**Product:** 5-inch FPV quadcopter for freestyle flying

**Who and why**
Hobby pilots fly acrobatics through goggles and crash weekly. They want a clean picture, quick repairs and standard spares.

**Targets**
- Volume: 10,000 a year
- Factory cost: at most €180 with electronics, without battery
- Mass without battery: at most 500 g
- Payload: 500 g besides the 260 g battery
- Rotors: 14 N full thrust each, 30,000 rpm under load
- Hover: 7.5 minutes on 22.2 V, 1,480 mAh, drawing 260 W
- Packed with propellers on: 360 x 300 x 85 mm high
- View: from above, no propeller within 65° either side of straight ahead
- Camera tilt: set by hand, at least 15° to 35° up
- Crash: survives 450 N sideways at any motor
- Battery plug: withstands a 60 N pull
- Repair: whatever carries one motor can be replaced without removing the electronics
- Sides glow at dusk, with no stray light into the camera

**Environment**
- Outdoors, -10 to 40 °C, grass and dust
- Video transmitter case below 100 °C in flight

**Must fit**
- Flight electronics: M3 on a 20 mm square
- Transmitter: 30.5 x 32.5 x 14.5 mm, 12 W, M1.6 on a 25.5 mm square
- Camera: 20 mm wide, M2 screws 6 mm apart on each side
- Motors: M3 on a 16 mm circle; propellers with M5 fixing
- XT60 battery plug; two 20 mm battery straps
- Action camera (160 g) with the usual two-prong hinge and M5 thumb screw

**Our shop**
We make components: machining, grinding, casting, forging, stamping, plastics and rubber moulding, extrusion, routing, board assembly and surface treatment are in house. Trade suppliers provide fasteners, bearings, magnets, windings, radio gear and cable.

**Design reasoning**

I start with weight and thrust. The craft may weigh 500 g, and I book 436 g. With the 260 g battery and 500 g of payload it takes off at about 1.2 kg, or 11.7 N. Four rotors at 14 N give 56 N, which is 4.8 times the weight, so everything strapped on must bear about 5 g. The other loads are the 450 N sideways blow and the 60 N pull on the plug.

**Keeping propellers out of the picture**

The propellers are 129 mm across. With the motors on a square of 223 mm diagonal and the lens where I have it, the front discs come within about 58° of straight ahead. That fails the 65° limit. I move the front motors out and back, to 95 mm from the centreline and 68 mm ahead of the middle. The rear ones stand at 82 and 68 mm. The diagonal stays 223 mm, and the front discs now begin 73° off the axis. Discs on the same side clear each other by 7 mm (136.6 between axes), and the rear tips pass only about 2 mm from the body. That gap has still to be worked out with the arms and the TPU antenna holder flexing. The swept area is 320 x 266 mm.

**A frame that comes apart at the arm**

A one-piece frame plate is the simplest, but one broken arm scraps it and everything must come off. I use four separate arms, 6 mm thick, clamped between a 3 mm bottom plate and a 2.5 mm mid plate. Two screws hold each arm. The root also has an open slot round one of the screws that carry the electronics, so the arm draws out sideways once that screw is slackened. Left and right arms are one piece turned over, which saves two part numbers.

Six 22 mm standoffs carry the 2 mm top plate. The transmitter sets that height: 14.5 mm of body, 1.5 mm of heat sink floor and pad, and a 3.3 mm battery lead over it make 19.3 mm.

Aluminium plates and arms would weigh about 100 g more than laminate, by my estimate, and break the 500 g limit. Carbon-epoxy sheet is the strong choice and the dear one. The price aim leads me to phenolic laminate, which routes and drills easily. Flight loads are small: 14 N at 72.5 mm, on the 7.6 x 6 mm left beside the clamp screw's hole, is 22 MPa, against about 130 MPa for the sheet. The crash is another matter, and I return to it below.

**Rotors**

At 22.2 V, 30,000 rpm under load needs a free speed well above that. A 1,300 rpm/V winding stops at 28,900 rpm even unloaded. I take 1,750 rpm/V, which gives 38,850 rpm free. Lifting 14 N through a 129 mm disc takes 295 W ideally. At 55% efficiency that is 536 W, or 0.17 N m at 30,000 rpm. The motor gives 5.5 N mm per ampere, so 35 A makes 0.19 N m. Hovering fully loaded needs about 0.04 N m, against 0.08 N m lasting.

Wound stators, magnets and 4 x 9 x 4 mm bearings are bought. We turn and mill the base and bell from 7075. The magnets sit in a turned steel ring with a 1.2 mm wall. Half a magnet's flux, 14 µWb, through 1.2 x 6.6 mm is 1.8 T, so the ring carries it. The titanium shaft is pressed into the bell up to a flange. A screw and washer under the lower bearing keep the rotor from lifting out. The propellers are moulded in polycarbonate, in two hands, and clamped by an M5 lock nut.

**Nose, sides and tail**

The camera hangs between two milled 7075 cheeks. Silicone inserts, squeezed 0.2 mm between camera and cheek, hold the tilt by friction, and their curved slots stop it at 10° and 40°. A turned bar ties the cheeks together at the nose. At 10° the lens's upper rim stands about 3 mm ahead of the cheeks, so they guard it from the side but not fully from the front; their edges must come forward past it before release.

At 10,000 a year moulds pay for the shaped parts. The side panels are PC-ABS and snap onto the standoffs without screws. A pink SAN light guide behind each panel spreads the light of one LED strip to nine windows, and a black film shades the camera's bay. Parts that land or flex are TPU: motor guards, tail skid, antenna holder and action camera mount. The antennas are raked back. Upright from the same roots they would reach 87 mm and miss the 85 mm limit.

The XT60 sits in a moulded ABS mount. Its flange lies ahead of the wall, so pulling the plug presses flange on wall and does not load the connector's screws.

**Heat and wiring**

The transmitter makes 12 W in a closed body. An extruded aluminium cradle holds it, with vented walls that stand in openings of the panels and six fins that reach through the mid plate into the open air. I estimate a rise of 45 K in flight.

Each motor's three wires run on top of its arm under a grey polycarbonate channel, through arches in the panel, to the speed controller's edge. One extruded profile, sawn to one length, covers front and rear arms; the price aim decides that over two moulded covers. The battery leads pass over the transmitter. The camera's cable has a loop in the nose for the tilt. Both boards float on silicone grommets, and USB-C shows in the left panel.

**Building and mending it**

Each bell is balanced before it goes on its motor. The heat sink and transmitter go on the mid plate. The two lower plates are joined loosely, the arms slide in, and the screws are tightened. Then come standoffs, skid, motors with guards, boards, tail, antennas, camera cage, top plate and panels, with the propellers last. Each light strip has a plug, so a panel comes off without a soldering iron. To change an arm I unscrew its motor and guard, free the wires from their cover, take out two frame screws and slacken one.

**Check against the brief**

- Mass: not shown yet. I book 436 g; adding up the pieces gives nearer 450 g, and a carbon-epoxy frame makes it 461 g of the 500 g. The components on both boards aren't in the model and have to be weighed in.
- Payload 500 g: to be tested with the thrust; 14 N a rotor would be 4.8 times the loaded weight.
- Thrust and speed: to be tested; 0.17 N m needed, 0.19 N m available in short bursts.
- Hover: to be tested; 260 W for 7.5 minutes is 32.5 Wh and the pack holds 32.9 Wh, so nothing is spare, and a higher draw means asking the buyer for a larger pack.
- Packed size: met, 320 x 266 x 77 mm in 360 x 300 x 85 mm.
- View: met, 73° against 65°.
- Tilt: met, 10° to 40° covers 15° to 35°.
- Crash: **missed**. 450 N at 68 mm on the front arm's 10.8 x 6 mm neck is 262 MPa, twice what phenolic bears. The rear arm sees about 210 MPa and fails too.
- Plug pull: to be tested; the ABS wall's stress at 60 N has to be worked out first.
- Repair: met; the boards stay in.
- Glow and stray light: to be tested.
- Transmitter: to be tested; about 85 °C in 40 °C air, and only with the air of flight.
- Must fit: met for the given hole patterns, bodies (31 mm inside the cradle, 23 mm between the cheeks), M5 fixing, XT60, straps (notches of at least 20.5 mm) and action camera, whose thumb screw must be 18 mm or longer.
- Environment: to be tested. The motors have no seal against dust, so their bearings must be ordered shielded.
- Volume: to be tested in a first run; the processes suit 10,000 a year.
- Cost: not shown; every piece has still to be priced against the €180. Phenolic sheet, the turned-over arms and the sawn extrusions serve it.

The frame sheet is the trade-off I can't defend in use. Phenolic arms are also soft, with a first bending mode that I estimate at 66 to 87 Hz, which may trouble the flight controller. I won't release this frame for flying in phenolic. The same outlines in carbon-epoxy, with the fibres along each neck, should bear about 600 MPa for some 11 g more, and the price has to find room for it. On the rear arm's two clamp screws the blow is also a couple of about 3.7 kN (450 N x 91 / 11.1 mm); screws and holes have yet to be worked out for it. The speed controller's heat at 60 A also needs measuring on the first article.

design.py (build123d, millimetres) builds the pieces and their assembly, and ends with product, the parts list, where each made piece names the folder of its shop programs. Its other words: bodies: what moves as one, the first standing still; joins: how the copies of a body hold; joints: a tree, each at 0 in the pose drawn; holds_by: the pair that keeps a setting, or hand, or load; stops: copies that meet at the end of a range; cables: drawn only; order: each copy with the way it comes from, and how far; show: about six seconds of the product at work; yearly: how many are made in a year; spec: the ratings, loads, sizes and flows of such a product; drives: what moves each axis; tools: tool points with their payload; balances: it walks, flies, swims or balances; tolerances: datums, sizes and fits that matter, by piece. Part 1 of 3:

FILE: design.py
"""5-inch 6S freestyle FPV quadcopter, deadcat layout. The nose points to -y, the craft's left side to +x."""
import functools
from math import cos, radians, sin, sqrt, tan

from build123d import *


# ---- Levels of the frame
BOTTOM_T, ARM_T, MID_T, TOP_T, PAD_T = 3, 6, 2.5, 2, 2
STANDOFF_D, STANDOFF_L, STANDOFF_THREAD = 5, 22, 7.5
STANDOFF_FLATS, STANDOFF_FLATS_L, STANDOFF_FLATS_Z = 4, 3.5, 10.8  # for a spanner, above the panels' clips
BOTTOM_Z = 6
ARM_Z = BOTTOM_Z + BOTTOM_T
MID_Z = ARM_Z + ARM_T
DECK_Z = MID_Z + MID_T
TOP_Z = DECK_Z + STANDOFF_L
ROOF_Z = TOP_Z + TOP_T
M3_CLEAR, M3_CORE, M3_HEAD_ROOM = 3.2, 2.5, 6.2
DRAFT = 1

# ---- Axes and screw places, left side (x, y)
FRONT_MOTOR, FRONT_SWEEP = (95, -68), -13.5
REAR_MOTOR, REAR_SWEEP = (82, 68), 50
FRONT_POST, MID_POST, REAR_POST = (12.5, -54), (12.5, -3.3), (10.2, 42.7)
STACK_Y, STACK_PITCH = -28.5, 20  # flight stack standard, 20 x 20
VTX_Y, VTX_PITCH = 19.75, 25.5  # video unit standard, 25.5 x 25.5
CHEEK_TOP_SCREW, CHEEK_FOOT_SCREW = (14.5, -90), (14.5, -99.6)
FRONT_WING_SCREW, REAR_WING_SCREW = -72.5, -91  # along the arm from the motor
MOTOR_PCD = 16  # motor standard 16 x 16: four M3 on a 16 circle
PRESS_NUT_HOLE, PRESS_NUT_SHANK, PRESS_NUT_FLANGE = 4.2, 2.3, 0.7
TAIL_SCREWS = [(0, 46.3), (0, 59.4)]  # they hold the connector mount down

# ---- Arms: the head about the motor's axis (outward, toward the horn), the roots in place
NECK = 5.4
ARM_HEAD = [(-16, -NECK), (-7.5, -10.8), (0.5, -9.8), (7.5, -11.3), (11.8, -6), (9.6, 0.3), (16, 9.4), (11.1, 13.9), (0.8, 10),
            (-7.5, 10.8), (-16, NECK)]
ARM_CENTRE_HOLE = 6.5
FRONT_WING = [(13.4, -59.4), (18.2, -55.1), (27.6, -57.4), (30.1, -46.9), (21.5, -44.8), (17.7, -39)]
REAR_WING = [(17.7, -22), (31.9, -2.2), (21.5, 6.5)]
ROOT_GAP = 0.15  # the four roots meet under the stack
FRONT_ROOT = [(8, -59.4), (ROOT_GAP, -48), (ROOT_GAP, STACK_Y - ROOT_GAP), (17.7, STACK_Y - ROOT_GAP)]
REAR_ROOT = [(17.7, STACK_Y + ROOT_GAP), (ROOT_GAP, STACK_Y + ROOT_GAP), (ROOT_GAP, -9), (8, 1.5), (16.5, 1.5)]
ROOT_SLOT = 3.4  # open round the stack screw, so that an arm slides out sideways
PLATE_CORNER, PAD_CORNER, PLATE_EDGE = 1.1, 0.8, 0.3

# ---- Plates: left halves, from the nose to the tail
BOTTOM_HALF = [(17.5, -105.1), (17.5, -85.5), (13.4, -80), *FRONT_WING, *REAR_WING, (16.5, 1.5)]
BOTTOM_WINDOWS = [[(-7, -99), (7, -99), (7, -92), (3, -87), (-3, -87), (-7, -92)],
                  [(-3, -82), (3, -82), (6, -77), (6, -66), (-6, -66), (-6, -77)]]
MID_TONGUE = [(4, -74), (4, -62), (6.5, -59.4)]  # carries the capacitor
MID_TAIL = [(7, 47), (6, 49), (6, 62), (3.5, 64.5)]  # carries the connector mount
MID_HALF = [*MID_TONGUE, *FRONT_WING, *REAR_WING, (16.5, 9), (16.5, 45), (14.5, 47), *MID_TAIL]
MID_WINDOW_HALF = [(8.8, 3.2), (8.8, 36.3), (4.5, 38.3), (4.5, 42)]  # for the heat sink's fins and the receiver's lead
SHOULDER = [(17.4, -56.5), (17.4, -52.3), (19, -50.3)]
BROW = [(5, -89.5), (10.5, -93.9), (17.5, -93.9), (17.5, -73), (13.5, -68.4), (13.5, -61.5), *SHOULDER[:2]]
TOP_HALF = [*BROW, SHOULDER[2], (19, -43.5), (15.2, -38.5), (15.2, -18), (18.5, -14), (18.5, -3), (14, 2), (13.6, 38.5),
            (16.6, 41), (16.6, 46.7)]
TOP_FRONT_WINDOW = [(-5.5, -61), (5.5, -61), (5.5, -50), (3, -44), (-3, -44), (-5.5, -50)]
DECK_WINDOWS = [[(7.2, -39.9), (5, -38.2), (5, -35.8), (7.2, -34.5), (8.4, -35.4), (8.4, -39)],
                [(6.3, -18.7), (2.4, -17), (2.4, -14.5), (5.5, -13), (7.2, -14), (7.2, -18)],
                [(2.6, -9.4), (2.6, -1.8), (6.1, -3.7), (6.1, -7.7)],
                [(1.6, 4.8), (1.6, 11), (5.8, 15), (8, 14.8), (8, 12.3), (4.7, 8.7), (4.7, 4.8)],
                [(1.6, 16.2), (1.6, 22), (6, 26.3), (8, 26), (8, 22), (3, 16.7)],
                [(4.5, 29.4), (2, 32), (2, 37.2), (4, 37.2), (8, 33.5), (8, 29.4)]]
DECK_CENTRE_WINDOW = [(-4.5, -33), (-4.5, -22), (-1.3, -22), (-0.5, -25), (4.3, -25), (4.3, -31), (-0.5, -30.5), (-1.3, -33)]
PAD_HALF = [(3.3, -40), (3.3, -43), (6.2, -46.5), (15, -39.5), (15, -9), (13, -7), (10.5, -6.6), (9.2, -5), (9.2, -1.6), (10.5, 0),
            (13.7, 1.2), (13.5, 38), (11.5, 39.3), (8.3, 39.5), (6.9, 41), (6.9, 42.6)]

# ---- Camera cage (y, z)
CHEEK_X, CHEEK_T, CHEEK_RECESS, CHEEK_BEVEL = 11.5, 6, 1.6, 0.5
CHEEK_REAR = [(-83.6, TOP_Z), (-83.6, 34), (-94, 16.5), (-94, ARM_Z)]
CHEEK_REBATES = [(-105.3, ARM_Z), (-94.1, TOP_Z)]
CHEEK_PROFILE = [*CHEEK_REAR, (*CHEEK_REBATES[0], 0), (-105.3, BOTTOM_Z), (-111.3, BOTTOM_Z), (-114.6, 12.5), (-113.2, 16.5), (-98, 41.9),
                 (-94.1, 42.5), (*CHEEK_REBATES[1], 0)]
CHEEK_WINDOWS = [[(-99.8, 35.7), (-88, 35.7), (-87, 34.2), (-93.2, 23.4), (-95.5, 24.1), (-94, 32.1, 3.5), (-101.5, 32.9)],
                 [(-106.2, 12.7), (-98, 12.7), (-98, 15.7), (-96.3, 18.6), (-102.5, 18.4, 3), (-107.2, 21.9), (-109.2, 18.7)]]
CHEEK_RECESS_OUTLINE = [(-118, 16.5), (-109, 18), (-97.2, 17), (-88, 32.5), (-90, 34.5), (-99, 34.5), (-100.5, 37.8), (-106, 38.5)]
RELIEF_D = 1.6
NOSE_BAR = (-110.6, 13.3)
PIVOT, CAMERA_PITCH = (-98.6, 28.7), 6
TILT_LOW, TILT_HIGH = 10, 40
INSERT_R, INSERT_OUT, INSERT_SQUEEZE, M2_CLEAR = 2.5, 15.4, 0.3, 2.1
INSERT_FLANGE, FLANGE_SQUEEZE = 1, 0.2
CAMERA_W, CAMERA_H, CAMERA_FRONT, CAMERA_BACK, LENS_FRONT = 20, 19.6, 2.5, 12, 7.5

# ---- Action camera mount: three lugs to the GoPro standard, for an M5 thumb screw
MOUNT_T, PLINTH_H, LUG_R, LUG_W, LUG_MID, LUG_GAP, LUG_HOLE = 3, 2.2, 6.4, 18.6, 3, 3.3, 5.2
LUG_CENTRE, LUG_FOOT = (-73.5, 50.8), (-82.6, -65)
SCREW_SEAT_D, SCREW_SEAT_X, MOUNT_EDGE = 10.4, 8.7, 0.5
NUT_SEAT_X, M5_FLATS, M5_NUT_H = -6.6, 8, 2.5  # the nut ends 17.8 from the screw's seat
MOUNT_HALF = [*BROW, (15, -49.5), (8, -49.5), (5.5, -52), (5.5, -61)]
PLINTH_HALF = [(7, -88.5), (8, -85), (12.7, -81), (12.7, -66), (11, -62.5)]
RAMP_GROOVES, RAMP_PITCH = 3, 1.1

# ---- Side panels: plan (x, y), outline and openings (y, z)
PANEL_WALL, GUIDE_T, PLUG_SUNK, PLUG_PLAY = 1.3, 1, 0.15, 0.15
PANEL_PLAN = [(13.5, -100), (13.5, -61.5), *SHOULDER, (19, -3), (16.6, 0.5), (16.6, 36.8),
              (15.9, 37.6), (15.9, 38.6), (16.6, 39.8), (16.6, 70)]
BAND_X, BAND_EDGE, BAND_RUN = 17.4, [(-88.9, 0), (-68.8, 50)], 4.8
LOUVRES = [(17.5, 33.5), (16.4, 27), (17.3, 24), (16.4, 15.5), (17.5, 12.5)]
SCOOP_FLOOR, SCOOP_MOUTH = (16.2, -39.5, -19, 27.6), (20, -47.5, -14, 24.9)  # x, front, back, sill
HOOD_FOOT, HOOD = (19, -50.3, -6.3, 25.8), (19.8, -49.3, -7.5, 24.8)  # x, front, back, top: it leaves the speed controller 1 free
USB_ROOM, TAB_RELIEF, TAB_RELIEF_DEEP = 0.9, (14, 27.4, 30.4), 0.4  # the flight controller floats clear of the panel
TAIL_SEAM = [(61.4, DECK_Z + 0.2), (53.3, 28.1), (51.7, 31.3)]
PANEL_TOP, PANEL_FOOT, PANEL_HEEL, STRAP_SILL, WIRE_ARCH = TOP_Z - 0.2, DECK_Z + 0.2, DECK_Z + 0.8, 37.8, 22.1
PANEL_OUTLINE = [(-93.8, ARM_Z + 0.2), (-59.8, ARM_Z + 0.2), (-59.8, PANEL_HEEL), (-55, PANEL_HEEL), (-53, WIRE_ARCH), (-39.5, WIRE_ARCH),
                 (-37.5, PANEL_FOOT), (-21, PANEL_FOOT), (-18.5, WIRE_ARCH), (-1, WIRE_ARCH), (1, PANEL_HEEL), (3.3, PANEL_HEEL),
                 (3.3, 33.5), (36.2, 33.5), (36.2, PANEL_FOOT), *TAIL_SEAM, (48.5, PANEL_TOP), (32, PANEL_TOP), (30, STRAP_SILL),
                 (7, STRAP_SILL), (5, PANEL_TOP), (-15.5, PANEL_TOP), (-18, STRAP_SILL), (-39, STRAP_SILL), (-41, PANEL_TOP),
                 (-83.4, PANEL_TOP), (-83.4, 33.9), (-93.8, 16.4)]
PANEL_PLAQUES = [(HOOD[0], [(-39, 24.7), (-21, 24.7), (-22.5, 18.7), (-36.5, 18.7)]),
                 (HOOD[0], [(-20.3, 24.7), (-15, 24.7), (-8.5, 22.2), (-20.3, 22.2)]),
                 (HOOD[0], [(-49, 22.2), (-39.5, 22.2), (-39.5, 24.7), (-42, 24.7)]),
                 (13.5, [(-77.5, 9.5), (-74, 15.1), (-69.8, 15.1), (-65, 9.5)])]
PLAQUE_H = 0.7
LIGHT_WINDOWS = [[(-82.5, 32.8), (-74.6, 32.8), (-76.4, 29.1), (-77.6, 29.1), (-80.5, 25), (-82.7, 26.8), (-80.2, 31.5)],
                 [(-89.1, 17.9), (-87.8, 19.7), (-82.3, 19.6), (-84.9, 15.8), (-88, 15.8)],
                 [(-74.9, 17.2), (-69.5, 17.4), (-64.4, 12.6), (-65.5, 11.5), (-69.9, 15.8), (-74.3, 15.8)],
                 [(-62.8, 31.5), (-59.2, 31.5), (-59.2, 29.8), (-62.8, 29.8)],
                 [(-62.8, 28.5), (-59.2, 28.5), (-59.2, 26.8), (-62.8, 26.8)],
                 [(-38.8, 31.8), (-37.4, 31.5), (-35.4, 28.7), (-40.6, 26.6), (-41.6, 27.7), (-37.4, 29.2)],
                 [(-17.4, 30.7), (-16.4, 31.5), (-14, 29.7), (-13.6, 27.5), (-15.2, 27.3), (-15.5, 29)],
                 [(7.8, 36.8), (9.2, 36.9), (9.9, 36.2), (13.6, 36.2), (13.6, 34.7), (9.2, 34.7)],
                 [(26, 36.3), (32, 36.5), (31.3, 34.8), (26.8, 34.7)]]
GUIDE_TOP, GUIDE_CLEAR = 34.9, 30.5  # beside the flight controller the guide stays above this
GUIDE_OUTLINE = [(-83.2, 33.7), (-91.5, 18.5), (-89, 14.5), (-78, 14.5), (-66, 10.5), (-63, 10.5), (-63, 25.5), (-58.2, 25.5), (-58.2, 32), (-42, 32),
                 (-40, GUIDE_CLEAR), (-35.6, GUIDE_CLEAR), (-34.6, 33.7), (-22.4, 33.7), (-19, GUIDE_CLEAR), (-14.5, GUIDE_CLEAR), (-12.5, 32), (1, 32),
                 (2.5, 33.8), (34, 33.8), (34, 39.1), (29.5, 39.1), (28, 37.1), (5, 37.1), (3, GUIDE_TOP), (-82, GUIDE_TOP)]
STRIP_W, STRIP_Z, STRIP_RUN, STRIP_STEP = 2.7, GUIDE_TOP + 0.1, (-82, 33), 1.5
CLIP_Z, CLIP_H, CLIP_ARM, CLIP_MOUTH, CLIP_SEAT = 24.5, 3.7, 1.3, 4.5, 1
SHADE_OUTLINE, SHADE_T, SHADE_CORNER = [(-83.4, 35.8), (-83.4, 24), (-63.3, 24), (-63.3, 33.5)], 0.25, 0.8
LIGHT_SOCKET = (8.6, -68.5)  # on the bottom plate, behind the panel

# ---- Motor, 2207: heights over the arm
BASE_LEG_R, BASE_LEG_W, BASE_H, BASE_HUB_R = 11.2, 4.8, 3.2, 7.6
BOSS_D, STATOR_SEAT_D, STATOR_Z, STATOR_D, STATOR_H, TEETH = 11, 12.6, 6, 22, 7, 12
BEARING_BORE, BEARING_D, BEARING_W, BALL_CIRCLE, BALL_D = 4, 9, 4, 6.5, 1.3  # 684
BEARING_ZS, BASE_BORE = (1.8, 9.6), 7.8
STATOR_GRIP, STATOR_BAND, STATOR_PLAY = 0.03, 3.2, 0.04  # the stator grips the boss only between the bearings
BEARING_SEAT = BEARING_D - 0.01  # N7
BOSS_TOP = BEARING_ZS[1] + BEARING_W
POLES, MAGNET_ARC, AIR_GAP, GLUE_GAP = 14, 21, 0.2, 0.02
RING_ID, RING_OD, RING_Z = 24.9, 27.3, (5.8, 12.4)  # the magnets' back iron, flush with the bell's lower rim
RING_CHAMFER, SEAT_FLARE, SEAT_FLARE_L = 0.4, 0.1, 0.4  # they lead the ring into the bell
LEDGE_R, POCKET_R, POCKET_PLAY, POCKET_CORNER = 11.8, 13, 0.1, 1  # pockets in the bell's ledge space the magnets and stop them
BELL_FOOT, BELL_BELLY, BELL_RIM = (14, RING_Z[0]), (14.55, 10.2), (13.3, 16.4)  # (r, z)
BELL_CEILING, BELL_TOP, BELL_HUB_R = 15.4, 18.8, 5.8
SPOKES, SPOKE_ANGLE = 5, -50
BELL_WINDOWS = [[(6.3, 7), (8.2, 5.5), (12.3, 21), (12.3, 36), (12.3, 51), (8.2, 66.5), (6.3, 65)],
                [(8.3, 0), (12.5, -17.5), (12.3, 0), (12.5, 17.5)]]  # (r, degrees) from a spoke's stem
BELL_SCALLOPS = [[(11.2, 26), (15.4, 19.5), (15.4, 52.5), (11.2, 46)], [(11.2, -11.5), (15.4, -19.5), (15.4, 19.5), (11.2, 11.5)]]
WINDOW_FLOOR, SCALLOP_FLOOR = 15.2, 15.8
SHAFT_D, SHAFT_FLANGE_D, SHAFT_FLANGE_Z, SHAFT_THREAD_Z, SHAFT_TOP = 5, 6.8, 14.7, 24, 32.6
JOURNAL_PLAY, SHAFT_GRIP, SHAFT_TAP = 0.006, 0.03, 6  # g5: the O-ring preloads the bearings, and the bell lifts off
SHIM_T, WASHER_T = 0.3, 0.4

# ---- Propeller, 5.1 x 3.5, three blades: radius, leading edge (y, z), trailing edge (y, z), thickness; z from the hub's middle
HUB_D, HUB_H, HUB_BORE, BLADES, BLADE_EDGE = 12.8, 6.8, 5.05, 3, 0.3
BLADE = [(4, (3.2, 1.5), (-4.6, -1.3), 2.9), (9, (3.4, 2.6), (-5.1, -0.7), 2.4), (14, (4.3, 3.4), (-6.5, -1.1), 1.9),
         (20, (4.8, 4), (-7.9, -1.4), 1.65), (30, (5.1, 3.8), (-7.7, -1.1), 1.45), (42, (4.4, 3), (-7.2, -0.7), 1.3),
         (53, (2.8, 2.3), (-6.8, -0.2), 1.2), (60, (1, 1.8), (-6.7, 0), 1.1), (64.3, (-2.3, 1.5), (-7, 0.5), 1)]  # the tips keep the 1 that fills
AEROFOIL = [(0.04, 0.27, 0.17), (0.14, 0.53, 0.23), (0.35, 0.76, 0.24), (0.85, 0.54, 0.22)]  # share of the chord; of the thickness over and under it

# ---- Motor guard and wire cover
GUARD_WALL, GUARD_PLAY, GUARD_FLOOR_Z, GUARD_PARTING, GUARD_SEAT_Z = 1.2, 0.05, 7, 8.5, 7.8
SPACER_D, SPACER_L = 4.8, 1  # the motor screws bear on steel, and squeeze the guard by 0.2 only
GUARD_SIDE = [(-12.6, GUARD_FLOOR_Z), (-12.6, ARM_Z + 0.2), (-7, MID_Z), (30, MID_Z), (30, 0), (-4.2, 0)]
GUARD_FOOT = [[(-12.7, -8.2), (-7.7, -11.4), (0.5, -10.5), (5.5, -8.5), (10, 0.2), (16.2, 9.4), (11.2, 14), (0.7, 10.7), (-7.7, 11.4), (-12.7, 8.2)],
              [(-4.5, -2.6), (-3, -4.8), (2.4, -5), (4.5, -3), (5.3, 0.8), (6.6, 4.5), (3.6, 6.5), (0.5, 5.2), (-3, 5), (-4.5, 2.6)]]  # root and sole
WIRE_D = 1.7
COVER_L, COVER_WALL, COVER_H, COVER_BASE, COVER_TOP = 47, 1, 4.5, 10.4, 7.6
FRONT_COVER, REAR_COVER = -17.5, -32  # their outer ends along the arm from the motor

# ---- Electronics bay
BOARD_T, BOARD_HOLE, GROMMET_D, GROMMET_FLANGE, NUT_H = 1.6, 4, 6, 2.1, 2.4
ESC_W, ESC_L, FC_W, FC_L, BOARD_CORNER = 35, 42, 27, 30.5, 2
USB_TAB, USB_W, USB_H, USB_L, USB_OVERHANG = (0.9, 11), 8.94, 3.26, 7.35, 1.4  # USB Type-C receptacle
ESC_Z = DECK_Z + NUT_H + GROMMET_FLANGE
FC_Z = ESC_Z + BOARD_T + 2 * GROMMET_FLANGE
USB_Z = FC_Z + BOARD_T + USB_H / 2
SH_PITCH, SH_H, SH_L, SH_SETBACK = 1, 2.9, 4.3, 0.6  # JST SH
HARNESS_SAG = 2.5  # under the transmitter's socket
PHASE_X, PHASE_YS = 15.6, (11.1, 15, 18.9)  # motor pads under the speed controller, about its centre
BATTERY_PAD, BATTERY_HOLE, PHASE_HOLE = (5, 17.6), 2.8, 1.4
RX_PADS_X, LED_PADS_X, WIRE_PAD_PITCH = -12.1, -9.9, 2  # on the flight controller
CAPACITOR_D, CAPACITOR_L, CAPACITOR_LEAD, CAPACITOR_PITCH = 8, 20, 10, 3.5
VTX_W, VTX_L, VTX_H = 30.5, 32.5, 14.5
SINK_L, SINK_H, SINK_FLOOR, SINK_WALL, SINK_PLAY = 31.5, 14.7, 1.3, 1.1, 0.25
FINS, FIN_PITCH, FIN_ROOT, FIN_TIP, FIN_H, THERMAL_PAD_T = 6, 2.8, 1.1, 0.9, 8, 0.2
VENTS, VENT_PITCH, VENT_W, VENT_L, VENT_LEAN, VENT_ZS = 8, 2.4, 1.1, 4.6, -52, (4.9, 10.4)
END_VENT_L = 2
VTX_Z = DECK_Z + SINK_FLOOR + THERMAL_PAD_T
VTX_SOCKET_Z, CAMERA_PLUG, CAMERA_PLUG_Z, COAX_PLUG, COAX_PLUG_AT = 8.4, (8, 2.4), 12.6, 2, (1.2, 11.5)  # over its underside

# ---- Tail
XT60_Z, XT60_WALL_Y, XT60_WALL_T, XT60_SCREWS, XT60_PINS = 24.8, 65, 2.4, 20.5, 7.2  # XT60E1-M
XT60_BODY, XT60_FLANGE, XT60_HOLE = (15.6, 8.2), (27, 10.6, 2.5), 2.7
XT60_CUP_D, XT60_CUP_L, SPARK_BOARD, SPARK_CUPS = 3.5, 11, (22, 6, 11), 2  # the anti-spark module is soldered on the cups
SPARK_Y = XT60_WALL_Y - XT60_CUP_L + SPARK_CUPS - SPARK_BOARD[1] / 2
TAIL_FLOOR, TAIL_INNER, TAIL_X, TAIL_SLEEVE_D, TAIL_SLEEVE_H, TAIL_SLEEVE_LAND = 1.6, 13.8, 16.2, 8, 6.8, 3
TAIL_SEAT = 1.2  # under the screws' heads
TAIL_TIP, TAIL_HOLE, TAIL_HOLE_D = [(75.6, 22.7), (73, DECK_Z)], (72.6, 21.2), 2.2
TAIL_FLOOR_HALF = [(0, 42.3), (6, 42.3), (6, 38.6), (14.4, 38.6), (14.4, 69), (0, 69)]
TAIL_RIB, TAIL_STRUT = ((12.6, 44.6), (14.3, 48)), ((12.4, 47), (14.6, 52.2))  # they carry the plug's force to the standoffs
SLEEVE_PLAY, PLUG_GRIP, COAX_GRIP, SOFT_GRIP, SOFT_SQUEEZE = 0.2, 0.04, 0.01, 0.2, 0.4
ANTENNA_ROOT, ANTENNA_RISE, ANTENNA_SPLAY = (7.8, 72.5, 36.8), 47, 10
STEM_D, TUBE_D, TUBE_RUN, FERRULE_END, CAP_D, CAP_RUN = 3.6, 5.9, (-0.5, 12), 16.6, 13.8, (37, 50.5)
PLUG_FLATS, PLUG_L, PLUG_DEEP = 6.35, 6, 4
HOLDER_HALF = [(6.3, -15), (6.3, -27.5), (14, -27.5), (14, -19), (15.1, -17.5), (15.1, -13.5), (16, -12), (16, -1), (10.2, 2)]  # along the slope
HOLDER_FACE, HOLDER_DEEP, HOLDER_WALL, HOLDER_FOOT, HOLDER_END, HOLDER_SHUT = 20.5, 9.5, 2, 30.9, 2.4, 3
HOLDER_STAY = [(1, 2.5, 0), (3.9, 2.6, -0.2), (6.2, 2.7, -7), (HOLDER_FACE - 1, 3, -12)]  # height, half width, foot along the slope
HOLDER_LUG = [(6.6, 39), (13.8, 39), (13.8, 47.5), (6.6, 47.5)]  # round a rear standoff
GROOVES, GROOVE_PITCH, HOLDER_BEVEL, LEAD_IN = 6, 4.4, 1, 0.3
SKID_POST = [(6, 38.3), (11, 38.3), (15, 42), (15, 47), (6, 47)]
SKID_LEG = [(46, MID_Z), (63, MID_Z), (66, 12.8), (71, 2.5), (58.5, 2.5), (56.5, 7.3), (53.5, 9.1), (46, 9.1)]
SKID_SCOOP = [(48.5, 14.1), (61, 14.1), (63.3, 9.7), (52, 9.7)]
SKID_X, SKID_LEG_T, SKID_SEAT, SKID_WALL = 15, 3, 2, 1.4
RX_W, RX_L, RX_H, RX_Y = 10, 18, 3, 48
ROD_AT, ROD_D, ROD_L, COLLAR_D, COLLAR_L = (62.7, 5.7), 2, 72, 5.8, 4.5

LOW = (Align.CENTER, Align.CENTER, Align.MIN)
HIGH = (Align.CENTER, Align.CENTER, Align.MAX)


# ---------------------------------------------------------------- sketches and places
def outline(points, radius=0):
    """A face through the points with its corners rounded; a third number is that corner's own radius."""
    if sum(a[0] * b[1] - b[0] * a[1] for a, b in zip(points, [*points[1:], points[0]])) < 0:
        points = points[::-1]
    corners, bends = [Vector(p[:2]) for p in points], []
    for k, p in enumerate(corners):
        back, on = (corners[k - 1] - p).normalized(), (corners[(k + 1) % len(corners)] - p).normalized()
        r, half = points[k][2] if len(points[k]) > 2 else radius, radians(back.get_angle(on)) / 2
        straight = not r or half > radians(89.9)
        bends.append([p] if straight else [p + back * (r / tan(half)), p + (back + on).normalized() * (r / sin(half) - r), p + on * (r / tan(half))])
    edges = []
    for bend, following in zip(bends, [*bends[1:], bends[0]]):
        edges += [Edge.make_three_point_arc(*bend)] if len(bend) == 3 else []
        edges.append(Edge.make_line(bend[-1], following[0]))
    return Face(Wire(edges))


def flipped(points):
    return [(-p[0], *p[1:]) for p in reversed(points)]


def whole(half):
    return [*half, *flipped(half)]


def both(*places):
    return [(side * x, y) for x, y in places for side in (1, -1)]


def square(pitch, y=0):
    return both((pitch / 2, y - pitch / 2), (pitch / 2, y + pitch / 2))


def polar(r, degrees):
    return r * cos(radians(degrees)), r * sin(radians(degrees))


def grown(points, by):
    """An anticlockwise polygon with every side moved outward."""
    normals = [Vector(b[1] - a[1], a[0] - b[0]).normalized() for a, b in zip(points, [*points[1:], points[0]])]
    return [tuple(Vector(p) + (m + n) * (by / (1 + m.dot(n))))[:2] for p, m, n in zip(points, [normals[-1], *normals], normals)]


def on_arm(motor, sweep, along, across=0):
    x, y = polar(1, sweep)
    return motor[0] + along * x - across * y, motor[1] + along * y + across * x


def across(x, face):
    """A shape drawn in (y, z), set up at x."""
    return Plane.YZ.offset(x) * face


def turned(points, radius=0):
    """A face drawn in (r, z), to revolve about z."""
    return Plane.XZ * outline(points, radius)


def mirrored(part):
    with BuildPart() as other:
        add(part)
        mirror(about=Plane.YZ, mode=Mode.REPLACE)
    return other.part


FRONT_WING_AT = on_arm(FRONT_MOTOR, FRONT_SWEEP, FRONT_WING_SCREW)
REAR_WING_AT = on_arm(REAR_MOTOR, REAR_SWEEP, REAR_WING_SCREW)
STACK = square(STACK_PITCH, STACK_Y)
MOTOR_SCREWS = [polar(MOTOR_PCD / 2, 45 + 90 * k) for k in range(4)]


# ---------------------------------------------------------------- frame
def plate(shape, thickness, windows, holes, window_corner=0.8, edge=0):
    with BuildPart() as part:
        with BuildSketch():
            add(shape)
            if windows:
                add([outline(window, window_corner) for window in windows], mode=Mode.SUBTRACT)
        extrude(amount=thickness)
        if edge:
            chamfer([e for face in part.faces().filter_by(Plane.XY) for e in face.outer_wire().edges()], edge)
        for d, places in holes.items():
            with Locations(*[(x, y, thickness) for x, y in places]):
                Hole(d / 2)
    return part.part


def make_bottom_plate():
    holes = {M3_CLEAR: both(CHEEK_FOOT_SCREW, FRONT_POST, MID_POST, FRONT_WING_AT, REAR_WING_AT) + STACK}
    return plate(outline(whole(BOTTOM_HALF), PLATE_CORNER), BOTTOM_T, BOTTOM_WINDOWS, holes, 2, PLATE_EDGE)


def make_mid_plate():
    holes = {M3_CLEAR: both(FRONT_POST, MID_POST, REAR_POST), PRESS_NUT_HOLE: both(FRONT_WING_AT, REAR_WING_AT) + STACK + TAIL_SCREWS,
             1.8: square(VTX_PITCH, VTX_Y)}
    return plate(outline(whole(MID_HALF), PLATE_CORNER), MID_T, [whole(MID_WINDOW_HALF)], holes, 1.6, PLATE_EDGE)


def deck_windows():
    return [DECK_CENTRE_WINDOW, *DECK_WINDOWS, *map(flipped, DECK_WINDOWS)]


def make_top_plate():
    holes = {M3_CLEAR: both(CHEEK_TOP_SCREW, FRONT_POST, MID_POST, REAR_POST)}
    return plate(outline(whole(TOP_HALF), PLATE_CORNER), TOP_T, [TOP_FRONT_WINDOW, *deck_windows()], holes, edge=PLATE_EDGE)


def make_battery_pad():
    return plate(outline(whole(PAD_HALF), PAD_CORNER), PAD_T, deck_windows(), {}, PAD_CORNER)


def arm(motor, sweep, horn, root, screws):
    """A left arm; turned over, it is the right one."""
    head = [on_arm(motor, sweep, u, horn * v) for u, v in ARM_HEAD][::horn]
    holes = {M3_CLEAR: [on_arm(motor, sweep, *p) for p in MOTOR_SCREWS] + screws, ARM_CENTRE_HOLE: [motor]}
    return plate(outline(head + root, PLATE_CORNER), ARM_T, [], holes, edge=PLATE_EDGE)


def root_slot(x, y):
    """From the root's inner edge, round the stack screw at that place and back."""
    half, end = ROOT_SLOT / 2, x + M3_CLEAR / 2
    return [(ROOT_GAP, y + half), (end, y + half, 1.5), (end, y - half, 1.5), (ROOT_GAP, y - half)]


def make_front_arm():
    root = [FRONT_WING[4], FRONT_WING[5], *FRONT_ROOT[:1:-1], *root_slot(*STACK[0]), *FRONT_ROOT[1::-1], FRONT_WING[0], FRONT_WING[1]]
    return arm(FRONT_MOTOR, FRONT_SWEEP, -1, root, [FRONT_POST, FRONT_WING_AT])


def make_rear_arm():
    root = [REAR_WING[2], *REAR_ROOT[:1:-1], *root_slot(*STACK[2]), *REAR_ROOT[1::-1], REAR_WING[0], REAR_WING[1]]
    return arm(REAR_MOTOR, REAR_SWEEP, 1, root, [MID_POST, REAR_WING_AT])


def pillar(length):
    """A round standoff, drilled through and tapped M3 from each end."""
    with BuildPart() as part:
        Cylinder(STANDOFF_D / 2, length, align=LOW)
        chamfer(part.edges().filter_by(GeomType.CIRCLE), 0.3)
        Cylinder(M3_CORE / 2, length, align=LOW, mode=Mode.SUBTRACT)
        with Locations((0, 0, 0), (0, 0, length - STANDOFF_THREAD)):
            Cylinder(1.5, STANDOFF_THREAD, align=LOW, mode=Mode.SUBTRACT)
    return part.part


def make_standoff():
    with BuildPart() as part:
        add(pillar(STANDOFF_L))
        with Locations((0, 0, STANDOFF_FLATS_Z)), GridLocations(1, STANDOFF_FLATS + 1, 1, 2):
            Box(STANDOFF_D, 1, STANDOFF_FLATS_L, align=LOW, mode=Mode.SUBTRACT)
    return part.part


def make_nose_bar():
    return pillar(2 * CHEEK_X)


# ---------------------------------------------------------------- camera cage
def tilt_screw(tilt):
    """The camera's lower screw about the pivot, (y, z)."""
    return polar(CAMERA_PITCH, -90 - tilt)


def insert_sketch(r, middle):
    """The insert's outline about the pivot, with the middle of its slot at that tilt."""
    swing = (TILT_HIGH - TILT_LOW) / 2
    with BuildSketch() as sketch:
        add(outline([(0, 0), tilt_screw(middle - swing), tilt_screw(middle + swing)]))
        offset(amount=r)
    return sketch.sketch


@functools.cache
def make_left_cheek():
    outer = CHEEK_X + CHEEK_T
    with BuildPart() as part:
        extrude(across(CHEEK_X, outline(CHEEK_PROFILE, 0.8)), CHEEK_T)
        chamfer(part.faces().sort_by(Axis.X)[-1].edges(), CHEEK_BEVEL)
        with BuildSketch(Plane.YZ.offset(CHEEK_X)):
            add([outline(window, PLATE_CORNER) for window in CHEEK_WINDOWS])
            with Locations(PIVOT):
                add(insert_sketch(INSERT_R, (TILT_LOW + TILT_HIGH) / 2))
            with Locations(NOSE_BAR):
                Circle(M3_CLEAR / 2)
            with Locations(*CHEEK_REBATES):
                Circle(RELIEF_D / 2)
        extrude(amount=CHEEK_T, mode=Mode.SUBTRACT)
        extrude(across(outer, outline(CHEEK_RECESS_OUTLINE, 1.6)), -CHEEK_RECESS, mode=Mode.SUBTRACT)
        with Locations((*CHEEK_TOP_SCREW, TOP_Z - 2), (*CHEEK_FOOT_SCREW, ARM_Z + 2)):
            Cylinder(1.5, 4.4, mode=Mode.SUBTRACT)  # M3 through the upper and the lower bar
    return part.part


def make_right_cheek():
    return mirrored(make_left_cheek())


def make_camera_insert():
    """Along z from the camera's side; its flange is squeezed between camera and cheek, and that holds the tilt."""
    swing = (TILT_HIGH - TILT_LOW) / 2
    with BuildPart() as part:
        extrude(Pos(0, 0, -FLANGE_SQUEEZE) * insert_sketch(INSERT_R + INSERT_FLANGE, 0), CHEEK_X - CAMERA_W / 2 + FLANGE_SQUEEZE)
        extrude(insert_sketch(INSERT_R, 0), INSERT_OUT - CAMERA_W / 2)
        ends = part.faces().sort_by(Axis.Z)
        chamfer(ends[0].edges() + ends[-1].edges(), LEAD_IN)
        with BuildSketch():
            Circle(M2_CLEAR / 2)
            SlotArc(Edge.make_three_point_arc(tilt_screw(-swing), tilt_screw(0), tilt_screw(swing)), M2_CLEAR)
        extrude(amount=INSERT_OUT, both=True, mode=Mode.SUBTRACT)
    return part.part


def make_camera():
    """Level, about its pivot."""
    axis = Plane.XZ.shift_origin((0, 0, -CAMERA_PITCH / 2))
    r = CAMERA_H / 2
    with BuildPart() as part:
        with BuildSketch(axis.offset(CAMERA_FRONT)):
            RectangleRounded(CAMERA_W, CAMERA_H, 2.5)
        extrude(amount=-CAMERA_FRONT - CAMERA_BACK)
        barrel = [(0, CAMERA_FRONT), (r - 0.8, CAMERA_FRONT), (r - 0.8, 3.7), (r, 4.2), (r, LENS_FRONT - 0.6), (r - 0.6, LENS_FRONT),
                  (r - 1.5, LENS_FRONT), (r - 1.8, LENS_FRONT - 0.5), (7, LENS_FRONT - 0.5), (6.4, LENS_FRONT - 1.4), (0, LENS_FRONT - 1.4)]
        revolve(axis * turned(barrel), Axis(axis.origin, axis.z_dir))
        for side in (1, -1):
            with Locations(Plane.YZ.offset(side * (CAMERA_W / 2 - 1.75))), Locations((0, 0), (0, -CAMERA_PITCH)):
                Cylinder(1, 3.5, mode=Mode.SUBTRACT)
    return part.part


def make_camera_lens():
    with BuildPart() as part:
        with BuildSketch(Plane.XZ):
            with BuildLine():
                Polyline((0, 1.7), (0, 0), (6.2, 0), (6.2, 0.3))
                RadiusArc((6.2, 0.3), (0, 1.7), -14.5)
            make_face()
        revolve(axis=Axis.Z)
    return part.part


def lug_seats():
    """The room for the thumb screw's shoulder in the left lug, and for its nut in the right one."""
    screw_seat = Solid.make_cone(SCREW_SEAT_D / 2, SCREW_SEAT_D / 2 + 0.2, 10, Plane.YZ.shift_origin((0, *LUG_CENTRE)).offset(SCREW_SEAT_X))
    nut_seat = across(NUT_SEAT_X, outline([tuple(Vector(LUG_CENTRE) + polar((M5_FLATS - SOFT_GRIP) / sqrt(3), 60 * k))[:2] for k in range(6)]))
    return screw_seat, Solid.extrude(nut_seat, (-10, 0, 0))


def make_action_camera_mount():
    plinth_z, (y, z) = ROOF_Z + MOUNT_T + PLINTH_H, LUG_CENTRE
    lean = (z + LUG_R - ROOF_Z) * tan(radians(0.5))
    with BuildPart() as part:
        extrude(Pos(0, 0, ROOF_Z) * outline(whole(MOUNT_HALF)), MOUNT_T, taper=DRAFT)
        chamfer(part.faces().sort_by(Axis.Z)[-1].edges(), MOUNT_EDGE)
        extrude(Pos(0, 0, ROOF_Z + MOUNT_T) * outline(whole(PLINTH_HALF)), PLINTH_H, taper=40)
        with BuildSketch(Plane.YZ):
            with Locations(LUG_CENTRE):
                Circle(LUG_R)
            front, back = polar(LUG_R, 160), polar(LUG_R, 15)
            add(outline([(LUG_FOOT[0], ROOF_Z + MOUNT_T), (LUG_FOOT[1], ROOF_Z + MOUNT_T), (y + back[0], z + back[1]), (y + front[0], z + front[1])]))
        extrude(amount=LUG_W / 2, both=True)
        add(lug_seats(), mode=Mode.SUBTRACT)
        for side in (1, -1):
            inner, outer = side * LUG_MID / 2, side * (LUG_MID / 2 + LUG_GAP)
            gap = [(inner, ROOF_Z + 1.6), (outer, ROOF_Z + 1.6), (outer + side * lean, z + LUG_R + 1), (inner - side * lean, z + LUG_R + 1)]
            extrude(Plane.XZ.offset(-LUG_FOOT[0]) * outline(gap), LUG_FOOT[0] - LUG_FOOT[1], mode=Mode.SUBTRACT)
        with Locations(Plane.YZ), Locations(LUG_CENTRE):
            Cylinder(LUG_HOLE / 2, 2 * LUG_W, mode=Mode.SUBTRACT)
        with Locations((0, PLINTH_HALF[0][1] + 3.2, plinth_z)), GridLocations(1, RAMP_PITCH, 1, RAMP_GROOVES):
            Box(9, 0.4, 0.4, rotation=(45, 0, 0), mode=Mode.SUBTRACT)
        with Locations(*[(x, y, ROOF_Z + MOUNT_T) for x, y in both(CHEEK_TOP_SCREW, FRONT_POST)]):
            Hole(M3_CLEAR / 2)
    return part.part


def make_mount_nut():
    with BuildPart() as part:
        with BuildSketch():
            RegularPolygon(M5_FLATS / 2, 6, major_radius=False)
        extrude(amount=M5_NUT_H)
        revolve(turned([(2.5, 0), (4, 0), (4.7, 0.4), (4.7, M5_NUT_H - 0.4), (4, M5_NUT_H), (2.5, M5_NUT_H)]), mode=Mode.INTERSECT)
    return part.part


# ---------------------------------------------------------------- side panels
@functools.cache
def panel_form():
    """All that lies inside the left panel's faceted outer face."""
    def band(x, run):
        return across(x, outline([(-100, 0), *[(y + run, z) for y, z in BAND_EDGE], (-100, 50)]))

    def field(x, front, back, edge, far):
        return across(x, outline([(front, edge), (back, edge), (back, far), (front, far)]))

    with BuildPart() as part:
        extrude(outline([(0, -100), *PANEL_PLAN, (0, PANEL_PLAN[-1][1])]), 50)
        loft([band(PANEL_PLAN[0][0], BAND_RUN), band(BAND_X, 0)])
        extrude(Plane.XZ.offset(70) * outline([*LOUVRES, (20, LOUVRES[-1][1]), (20, LOUVRES[0][1])]), 40, mode=Mode.SUBTRACT)
        loft([field(*HOOD_FOOT, 0), field(*HOOD, 0)])
        loft([field(*SCOOP_FLOOR, 55), field(*SCOOP_MOUTH, 55)], mode=Mode.SUBTRACT)
    return part.part


def panel_layer(shape, outer, inner):
    """The shape, drawn in (y, z), between two depths under the panel's outer face."""
    with BuildPart() as part:
        extrude(across(5, shape), 20)
        add(Pos(-outer, 0, 0) * panel_form(), mode=Mode.INTERSECT)
        add(Pos(-inner, 0, 0) * panel_form(), mode=Mode.SUBTRACT)
    return part.part


def panel_clip(post):
    """Two arms that spring from the panel's wall and snap over a standoff, and a rib between them that it seats on."""
    r, (x, y), inner = STANDOFF_D / 2, post, CLIP_MOUTH / 2
    barb, outer, lean = x - sqrt(r ** 2 - inner ** 2) - 0.2, inner + CLIP_ARM, (20 - x + r) * tan(radians(0.6))
    with BuildPart() as part:
        with BuildSketch(Plane.XY.offset(CLIP_Z)):
            for side in (1, -1):
                finger = [(20, inner - lean), (barb, inner), (x - r, r + 0.1), (x - r, outer), (20, outer + lean)]
                add(outline([(u, y + side * v) for u, v in finger]))
            with Locations(post):
                Rectangle(20 - x, CLIP_SEAT, align=(Align.MIN, Align.CENTER))
                Circle(r, mode=Mode.SUBTRACT)
        extrude(amount=CLIP_H)
        add(Pos(-PANEL_WALL / 2, 0, 0) * panel_form(), mode=Mode.INTERSECT)
    return part.part


def tab_relief():
    """In the panel's inner face, opposite the tab that carries the USB socket."""
    length, low, high = TAB_RELIEF
    return Solid.make_box(2, length, high - low, Plane((SCOOP_FLOOR[0] - PANEL_WALL + TAB_RELIEF_DEEP - 2, STACK_Y - length / 2, low)))


def light_windows(play=0):
    return Sketch([outline(grown(window[::-1], -play), 0.25) for window in LIGHT_WINDOWS])


@functools.cache
def make_left_panel():
    with BuildSketch() as face:
        add(outline(PANEL_OUTLINE))
        add(light_windows(), mode=Mode.SUBTRACT)
        with Locations((STACK_Y, USB_Z)):
            RectangleRounded(USB_W + 2 * USB_ROOM, USB_H + 2 * USB_ROOM, 2.2, mode=Mode.SUBTRACT)
    with BuildPart() as part:
        add(panel_layer(face.sketch, 0, PANEL_WALL))
        add(tab_relief(), mode=Mode.SUBTRACT)
        for x, plaque in PANEL_PLAQUES:
            extrude(across(x, outline(plaque)), PLAQUE_H, taper=40)
        for post in (FRONT_POST, MID_POST, REAR_POST):
            add(panel_clip(post))
    return part.part


def make_right_panel():
    return mirrored(make_left_panel())


@functools.cache
def make_left_light_guide():
    """The strip shines down into its polished edge, and its frosted plugs glow in the panel's windows.
    At the rear the strip lies behind it, and a bevelled ledge turns the light outward."""
    back, (start, end) = PANEL_PLAN[-1][0] - PANEL_WALL - GUIDE_T, (PANEL_PLAN[6][1] + 2 * STRIP_STEP, STRIP_RUN[1])
    ledge = [(back, GUIDE_TOP), (back - GUIDE_T, GUIDE_TOP), (back - GUIDE_T, GUIDE_TOP - 0.3), (back, GUIDE_TOP - 1)]
    with BuildPart() as part:
        add(panel_layer(outline(GUIDE_OUTLINE), PANEL_WALL, PANEL_WALL + GUIDE_T))
        add(panel_layer(light_windows(PLUG_PLAY), PLUG_SUNK, PANEL_WALL + 0.2))
        extrude(Plane.XZ.offset(-end) * outline(ledge), end - start)
    return part.part


def make_right_light_guide():
    return mirrored(make_left_light_guide())


def make_light_shade():
    """Black film on the guide's back: it keeps the glow out of the camera's bay."""
    return plate(outline(SHADE_OUTLINE, SHADE_CORNER), SHADE_T, [], {})


@functools.cache
def make_left_led_strip():
    """Its diodes look over its lower edge. It lies on the panel, and aft of the middle standoff steps in behind the guide."""
    (x, step), (start, end), top = PANEL_PLAN[6], STRIP_RUN, STRIP_Z + STRIP_W
    face = [(x - PANEL_WALL, step), (x - PANEL_WALL - GUIDE_T, step + STRIP_STEP), (x - PANEL_WALL - GUIDE_T, end)]
    with BuildPart() as part:
        add(panel_layer(outline([(start, STRIP_Z), (step, STRIP_Z), (step, top), (start, top)]), PANEL_WALL, PANEL_WALL + GUIDE_T))
        extrude(Pos(0, 0, STRIP_Z) * outline([*face, *[(u - GUIDE_T, v) for u, v in face[::-1]]]), STRIP_W)
    return part.part


def make_right_led_strip():
    return mirrored(make_left_led_strip())

# ---------------------------------------------------------------- motor
def base_profile():
    lower, upper, seat = BEARING_ZS[0] + BEARING_W, BEARING_ZS[1], BEARING_SEAT / 2
    band, pilot, band_top = (BOSS_D + STATOR_GRIP) / 2, (BOSS_D - STATOR_PLAY) / 2, STATOR_Z + STATOR_BAND
    return [(seat + 0.3, 0), (BASE_LEG_R, 0), (BASE_LEG_R, BASE_H - 0.4), (BASE_LEG_R - 0.4, BASE_H), (STATOR_SEAT_D / 2, BASE_H),
            (STATOR_SEAT_D / 2, STATOR_Z), (band, STATOR_Z), (band, band_top), (pilot, band_top + 0.4), (pilot, BOSS_TOP - 0.3), (pilot - 0.3, BOSS_TOP),
            (seat + 0.3, BOSS_TOP), (seat, BOSS_TOP - 0.3), (seat, upper), (BASE_BORE / 2, upper), (BASE_BORE / 2, lower), (seat, lower), (seat, 0.3)]


def base_star():
    """The four legs, with the hollows between them."""
    w, tip = BASE_LEG_W / 2, BASE_LEG_R - 0.1
    leg = [(BASE_HUB_R - 0.7, -w, 2.1), (tip, -w, 2.2), (tip, w, 2.2), (BASE_HUB_R - 0.7, w, 2.1)]
    return outline([(*on_arm((0, 0), 45 + 90 * k, x, y), r) for k in range(4) for x, y, r in leg])


def make_motor_base():
    with BuildPart() as part:
        revolve(turned(base_profile()))
        with BuildSketch():
            Circle(BASE_LEG_R + 1)
            add(base_star(), mode=Mode.SUBTRACT)
        extrude(amount=BASE_H, mode=Mode.SUBTRACT)
        with Locations(*MOTOR_SCREWS):
            Cylinder(1.5, BASE_H, align=LOW, mode=Mode.SUBTRACT)
    return part.part


def make_stator():
    """Twelve-tooth lamination stack."""
    with BuildPart() as part:
        with BuildSketch(Plane.XY.offset(STATOR_Z)):
            Circle(STATOR_D / 2)
            Circle(STATOR_D / 2 - 0.7, mode=Mode.SUBTRACT)
            with PolarLocations(STATOR_D / 2, TEETH, 180 / TEETH):
                Rectangle(3, 1.3, mode=Mode.SUBTRACT)
            with PolarLocations(8.4, TEETH):
                Rectangle(4.2, 1.6)
            Circle(6.7)
            Circle(BOSS_D / 2, mode=Mode.SUBTRACT)
        extrude(amount=STATOR_H)
    return part.part


def make_winding():
    with BuildPart() as part:
        with BuildSketch(Plane.YZ.offset(6.9)):
            with Locations((0, STATOR_Z + STATOR_H / 2)):
                RectangleRounded(3.4, STATOR_H + 3, 1.5)
                Rectangle(1.6, STATOR_H, mode=Mode.SUBTRACT)
        coil = extrude(amount=3.1, mode=Mode.PRIVATE)
        with PolarLocations(0, TEETH):
            add(coil)
        revolve(turned([(7.2, STATOR_Z - 1.7), (8.2, STATOR_Z - 1.7), (8.2, STATOR_Z - 0.8), (7.2, STATOR_Z - 0.8)]))  # links between the coils
    return part.part


def bell_windows(shapes=BELL_WINDOWS):
    return [Rot(0, 0, 360 / SPOKES * k) * outline([polar(*p) for p in shape], 0.8) for k in range(SPOKES) for shape in shapes]


def magnet_pocket():
    """About the x axis; open toward the stator."""
    slope, play = tan(radians(MAGNET_ARC / 2)), POCKET_PLAY / cos(radians(MAGNET_ARC / 2))
    return outline([(x, side * (x * slope + play)) for side in (1, -1) for x in (LEDGE_R - 2, POCKET_R)[::side]], POCKET_CORNER)


def make_bell():
    seat, hub = RING_OD / 2 + GLUE_GAP, SHAFT_D / 2
    with BuildPart() as part:
        with BuildSketch(Plane.XZ):
            with BuildLine():
                ThreePointArc(BELL_FOOT, BELL_BELLY, BELL_RIM)
                Polyline(BELL_RIM, (BELL_HUB_R, BELL_TOP - 0.6), (BELL_HUB_R, BELL_TOP), (hub, BELL_TOP), (hub, BELL_CEILING + 0.3),
                         (hub + 0.3, BELL_CEILING), (LEDGE_R, BELL_CEILING), (LEDGE_R, RING_Z[1]), (seat, RING_Z[1]),
                         (seat, BELL_FOOT[1] + SEAT_FLARE_L), (seat + SEAT_FLARE, BELL_FOOT[1]), BELL_FOOT)
            make_face()
        revolve(axis=Axis.Z)
        for shapes, floor in ((BELL_WINDOWS, WINDOW_FLOOR), (BELL_SCALLOPS, SCALLOP_FLOOR)):
            extrude([Pos(0, 0, floor) * shape for shape in bell_windows(shapes)], BELL_TOP - floor, mode=Mode.SUBTRACT)
        with BuildSketch(Plane.XY.offset(RING_Z[1])):
            with PolarLocations(0, POLES):
                add(magnet_pocket())
        extrude(amount=STATOR_Z + STATOR_H - RING_Z[1], mode=Mode.SUBTRACT)
    return part.part


def make_flux_ring():
    low, high = RING_Z
    with BuildPart() as part:
        revolve(turned([(RING_ID / 2, low), (RING_OD / 2, low), (RING_OD / 2, high - RING_CHAMFER), (RING_OD / 2 - RING_CHAMFER, high), (RING_ID / 2, high)]))
    return part.part


def make_magnet():
    inner, outer = STATOR_D / 2 + AIR_GAP, RING_ID / 2 - GLUE_GAP
    with BuildPart() as part:
        revolve(turned([(inner, STATOR_Z), (outer, STATOR_Z), (outer, STATOR_Z + STATOR_H), (inner, STATOR_Z + STATOR_H)]), revolution_arc=MAGNET_ARC)
        with Locations(Rot(0, 0, MAGNET_ARC / 2) * Pos(inner, 0, STATOR_Z)):
            Box(0.4, 0.5, STATOR_H, align=LOW, mode=Mode.SUBTRACT)  # centre slot
    return part.part


def shaft_profile():
    """From the foot to the tip: journal, flange, press seat, propeller seat and M5 thread."""
    journal, seat, foot = (BEARING_BORE - JOURNAL_PLAY) / 2, (SHAFT_D + SHAFT_GRIP) / 2, BEARING_ZS[0]
    return [(journal - 0.3, foot), (journal, foot + 0.3), (journal, SHAFT_FLANGE_Z), (SHAFT_FLANGE_D / 2, SHAFT_FLANGE_Z),
            (SHAFT_FLANGE_D / 2, BELL_CEILING), (seat, BELL_CEILING), (seat, BELL_TOP - 0.4), (SHAFT_D / 2, BELL_TOP),
            (SHAFT_D / 2, SHAFT_TOP - 0.6), (SHAFT_D / 2 - 0.6, SHAFT_TOP)]


def make_motor_shaft():
    """The propeller nut pulls its flange against the bell."""
    foot = BEARING_ZS[0]
    with BuildPart() as part:
        revolve(turned([*shaft_profile(), (0, SHAFT_TOP), (0, foot + SHAFT_TAP + 2.1), (1.025, foot + SHAFT_TAP + 1.5), (1.025, foot + SHAFT_TAP),
                        (1.25, foot + SHAFT_TAP), (1.25, foot)]))
    return part.part


def ring(bore, d, h):
    with BuildPart() as part:
        Cylinder(d / 2, h, align=LOW)
        Cylinder(bore / 2, h, align=LOW, mode=Mode.SUBTRACT)
    return part.part


def make_bearing_inner():
    with BuildPart() as part:
        add(ring(BEARING_BORE, 5.6, BEARING_W))
        with Locations((0, 0, BEARING_W / 2)):
            Torus(BALL_CIRCLE / 2, BALL_D / 2 + 0.02, mode=Mode.SUBTRACT)
    return part.part


def make_bearing_outer():
    """With its row of balls, drawn as one ring"""
    with BuildPart() as part:
        add(ring(5.8, BEARING_D, BEARING_W))
        with Locations((0, 0, 0), (0, 0, BEARING_W - 0.3)):
            Cylinder(3.7, 0.3, align=LOW, mode=Mode.SUBTRACT)
        with Locations((0, 0, BEARING_W / 2)):
            Torus(BALL_CIRCLE / 2, BALL_D / 2)
    return part.part


def make_shim():
    return ring(BEARING_BORE, 5.6, SHIM_T)


def make_shaft_washer():
    return ring(2.6, 5.6, WASHER_T)


def make_guard_spacer():
    return ring(M3_CLEAR, SPACER_D, SPACER_L)


def make_o_ring():
    with BuildPart() as part:
        Torus(2.5, 0.5)
    return part.part


# ---------------------------------------------------------------- propeller
def blade_section(r, lead, trail, thickness):
    """A cambered aerofoil with a round nose, thinning to the trailing edge."""
    def at(share, lift):
        return Vector(r, lead[0] + share * (trail[0] - lead[0]), lead[1] + share * (trail[1] - lead[1]) + lift)

    def skin(way, lifts):
        points = [at(0, 0), *(at(share, way * lift * thickness) for share, lift in lifts), at(1, way * BLADE_EDGE / 2)]
        knots = [0, *(sqrt(share) for share, _ in lifts), 1]
        nose = Vector(0, 0, way * thickness * lifts[0][1] / knots[1])
        return Edge.make_spline(points, [nose, (points[-1] - points[-2]) * 1.1 / (1 - knots[-2])], parameters=knots, scale=False)

    back, face = skin(1, [(share, over) for share, over, _ in AEROFOIL]), skin(-1, [(share, under) for share, _, under in AEROFOIL])
    return Face(Wire([back, Edge.make_line(back @ 1, face @ 1), face]))


@functools.cache
def make_propeller_ccw():
    with BuildPart() as part:
        blade = loft([blade_section(*row) for row in BLADE], mode=Mode.PRIVATE)
        with BuildSketch(Plane.XY.offset(-HUB_H / 2)):
            Circle(HUB_D / 2)
        extrude(amount=HUB_H, taper=DRAFT)
        with PolarLocations(0, BLADES):
            add(blade)
        Cylinder(HUB_BORE / 2, HUB_H, mode=Mode.SUBTRACT)  # for an M5 motor shaft
    return part.part


def make_propeller_cw():
    with BuildPart() as part:
        add(make_propeller_ccw())
        mirror(about=Plane.XZ, mode=Mode.REPLACE)
    return part.part


def make_propeller_nut():
    with BuildPart() as part:
        with BuildSketch():
            RegularPolygon(4, 6, major_radius=False)
        extrude(amount=5)
        revolve(turned([(0, 0), (5.9, 0), (5.9, 0.8), (3.9, 1.7), (3.9, 7.3, 0.9), (2.9, 7.3), (2.9, 6.8), (0, 6.8)]))
        Cylinder(SHAFT_D / 2, 8, align=LOW, mode=Mode.SUBTRACT)
    return part.part


# ---------------------------------------------------------------- guards and covers
@functools.cache
def make_guard_a():
    """Its horn lies anticlockwise of the arm: rear left and front right."""
    def level(z, by):
        return Pos(0, 0, z) * outline(grown(ARM_HEAD, by))

    with BuildPart() as part:
        loft([level(GUARD_FLOOR_Z, GUARD_WALL - 0.3), level(GUARD_PARTING, GUARD_WALL), level(MID_Z - 0.9, GUARD_WALL - 0.1),
              level(MID_Z, GUARD_WALL - 0.45)], ruled=True)
        loft([Pos(0, 0, z) * outline(foot) for z, foot in zip((GUARD_FLOOR_Z, 0), GUARD_FOOT)], ruled=True)
        extrude(Plane.XZ * outline(GUARD_SIDE), 20, both=True, mode=Mode.INTERSECT)
        loft([level(ARM_Z, GUARD_PLAY), level(MID_Z, GUARD_PLAY + 0.1)], mode=Mode.SUBTRACT)
        with BuildSketch(Plane.XY.offset(GUARD_SEAT_Z)):
            with Locations(*MOTOR_SCREWS):
                Circle(M3_HEAD_ROOM / 2)
        extrude(amount=-GUARD_SEAT_Z, taper=-DRAFT, mode=Mode.SUBTRACT)
        with Locations(*[(x, y, ARM_Z) for x, y in MOTOR_SCREWS]):
            Hole((SPACER_D - SOFT_GRIP) / 2)
        with Locations((0, 0, ARM_Z)):
            Hole(2)
    return part.part


def make_guard_b():
    with BuildPart() as part:
        add(make_guard_a())
        mirror(about=Plane.XZ, mode=Mode.REPLACE)
    return part.part


def cover_profile():
    """A channel over the motor's three wires, on two taped feet."""
    base, top = COVER_BASE / 2, COVER_TOP / 2
    outside = [(base, 0), (base, 1), (top + 0.3, COVER_H - 0.9), (top - 0.6, COVER_H)]
    inside = [(top - 1, COVER_H - COVER_WALL), (top - 0.6, COVER_H - COVER_WALL - 0.4), (base - 1.6, 0)]
    return [*outside, *flipped(outside), *[(-x, z) for x, z in inside[::-1]], *inside]


def make_wire_cover():
    with BuildPart() as part:
        extrude(across(0, outline(cover_profile())), -COVER_L)
    return part.part


# ---------------------------------------------------------------- electronics
def esc_outline():
    return outline(whole([(ESC_W / 2, -ESC_L / 2), (ESC_W / 2, ESC_L / 2)]), 1)


def fc_outline():
    x, y, (tab, width) = FC_W / 2, FC_L / 2, USB_TAB
    return outline([(x, -y), (x, -width / 2 - tab, 1), (x + tab, -width / 2, 1), (x + tab, width / 2, 1), (x, width / 2 + tab, 1), (x, y),
                    (-x, y), (-x, -y)], BOARD_CORNER)


def make_speed_controller():
    motor_pads = both(*[(PHASE_X, end * y) for end in (1, -1) for y in PHASE_YS])
    return plate(esc_outline(), BOARD_T, [], {BOARD_HOLE: square(STACK_PITCH), BATTERY_HOLE: both(BATTERY_PAD), PHASE_HOLE: motor_pads})


def make_flight_controller():
    return plate(fc_outline(), BOARD_T, [], {BOARD_HOLE: square(STACK_PITCH)})


def make_grommet():
    """About the board's underside."""
    r, neck, top = GROMMET_D / 2, BOARD_HOLE / 2, BOARD_T + GROMMET_FLANGE
    with BuildPart() as part:
        revolve(turned([(1.5, -GROMMET_FLANGE), (r, -GROMMET_FLANGE, 0.6), (r, 0), (neck, 0), (neck, BOARD_T), (r, BOARD_T), (r, top, 0.6), (1.5, top)]))
    return part.part


def make_usb_socket():
    """Its mouth faces +x, at the origin."""
    with BuildPart() as part:
        with BuildSketch(Plane.YZ):
            RectangleRounded(USB_W, USB_H, 1.3)
        extrude(amount=-USB_L)
        with BuildSketch(Plane.YZ):
            RectangleRounded(8.34, 2.56, 1.1)
            Rectangle(6.7, 0.7, mode=Mode.SUBTRACT)
        extrude(amount=-6.2, mode=Mode.SUBTRACT)
    return part.part


def socket(ways):
    """A side-entry JST SH socket on z = 0; its mouth faces -y, at the origin."""
    with BuildPart() as part:
        Box((ways + 2) * SH_PITCH, SH_L, SH_H, align=(Align.CENTER, Align.MIN, Align.MIN))
        with Locations((0, 0, 0.5)):
            Box((ways + 0.8) * SH_PITCH, 3, 1.9, align=(Align.CENTER, Align.MIN, Align.MIN), mode=Mode.SUBTRACT)
    return part.part
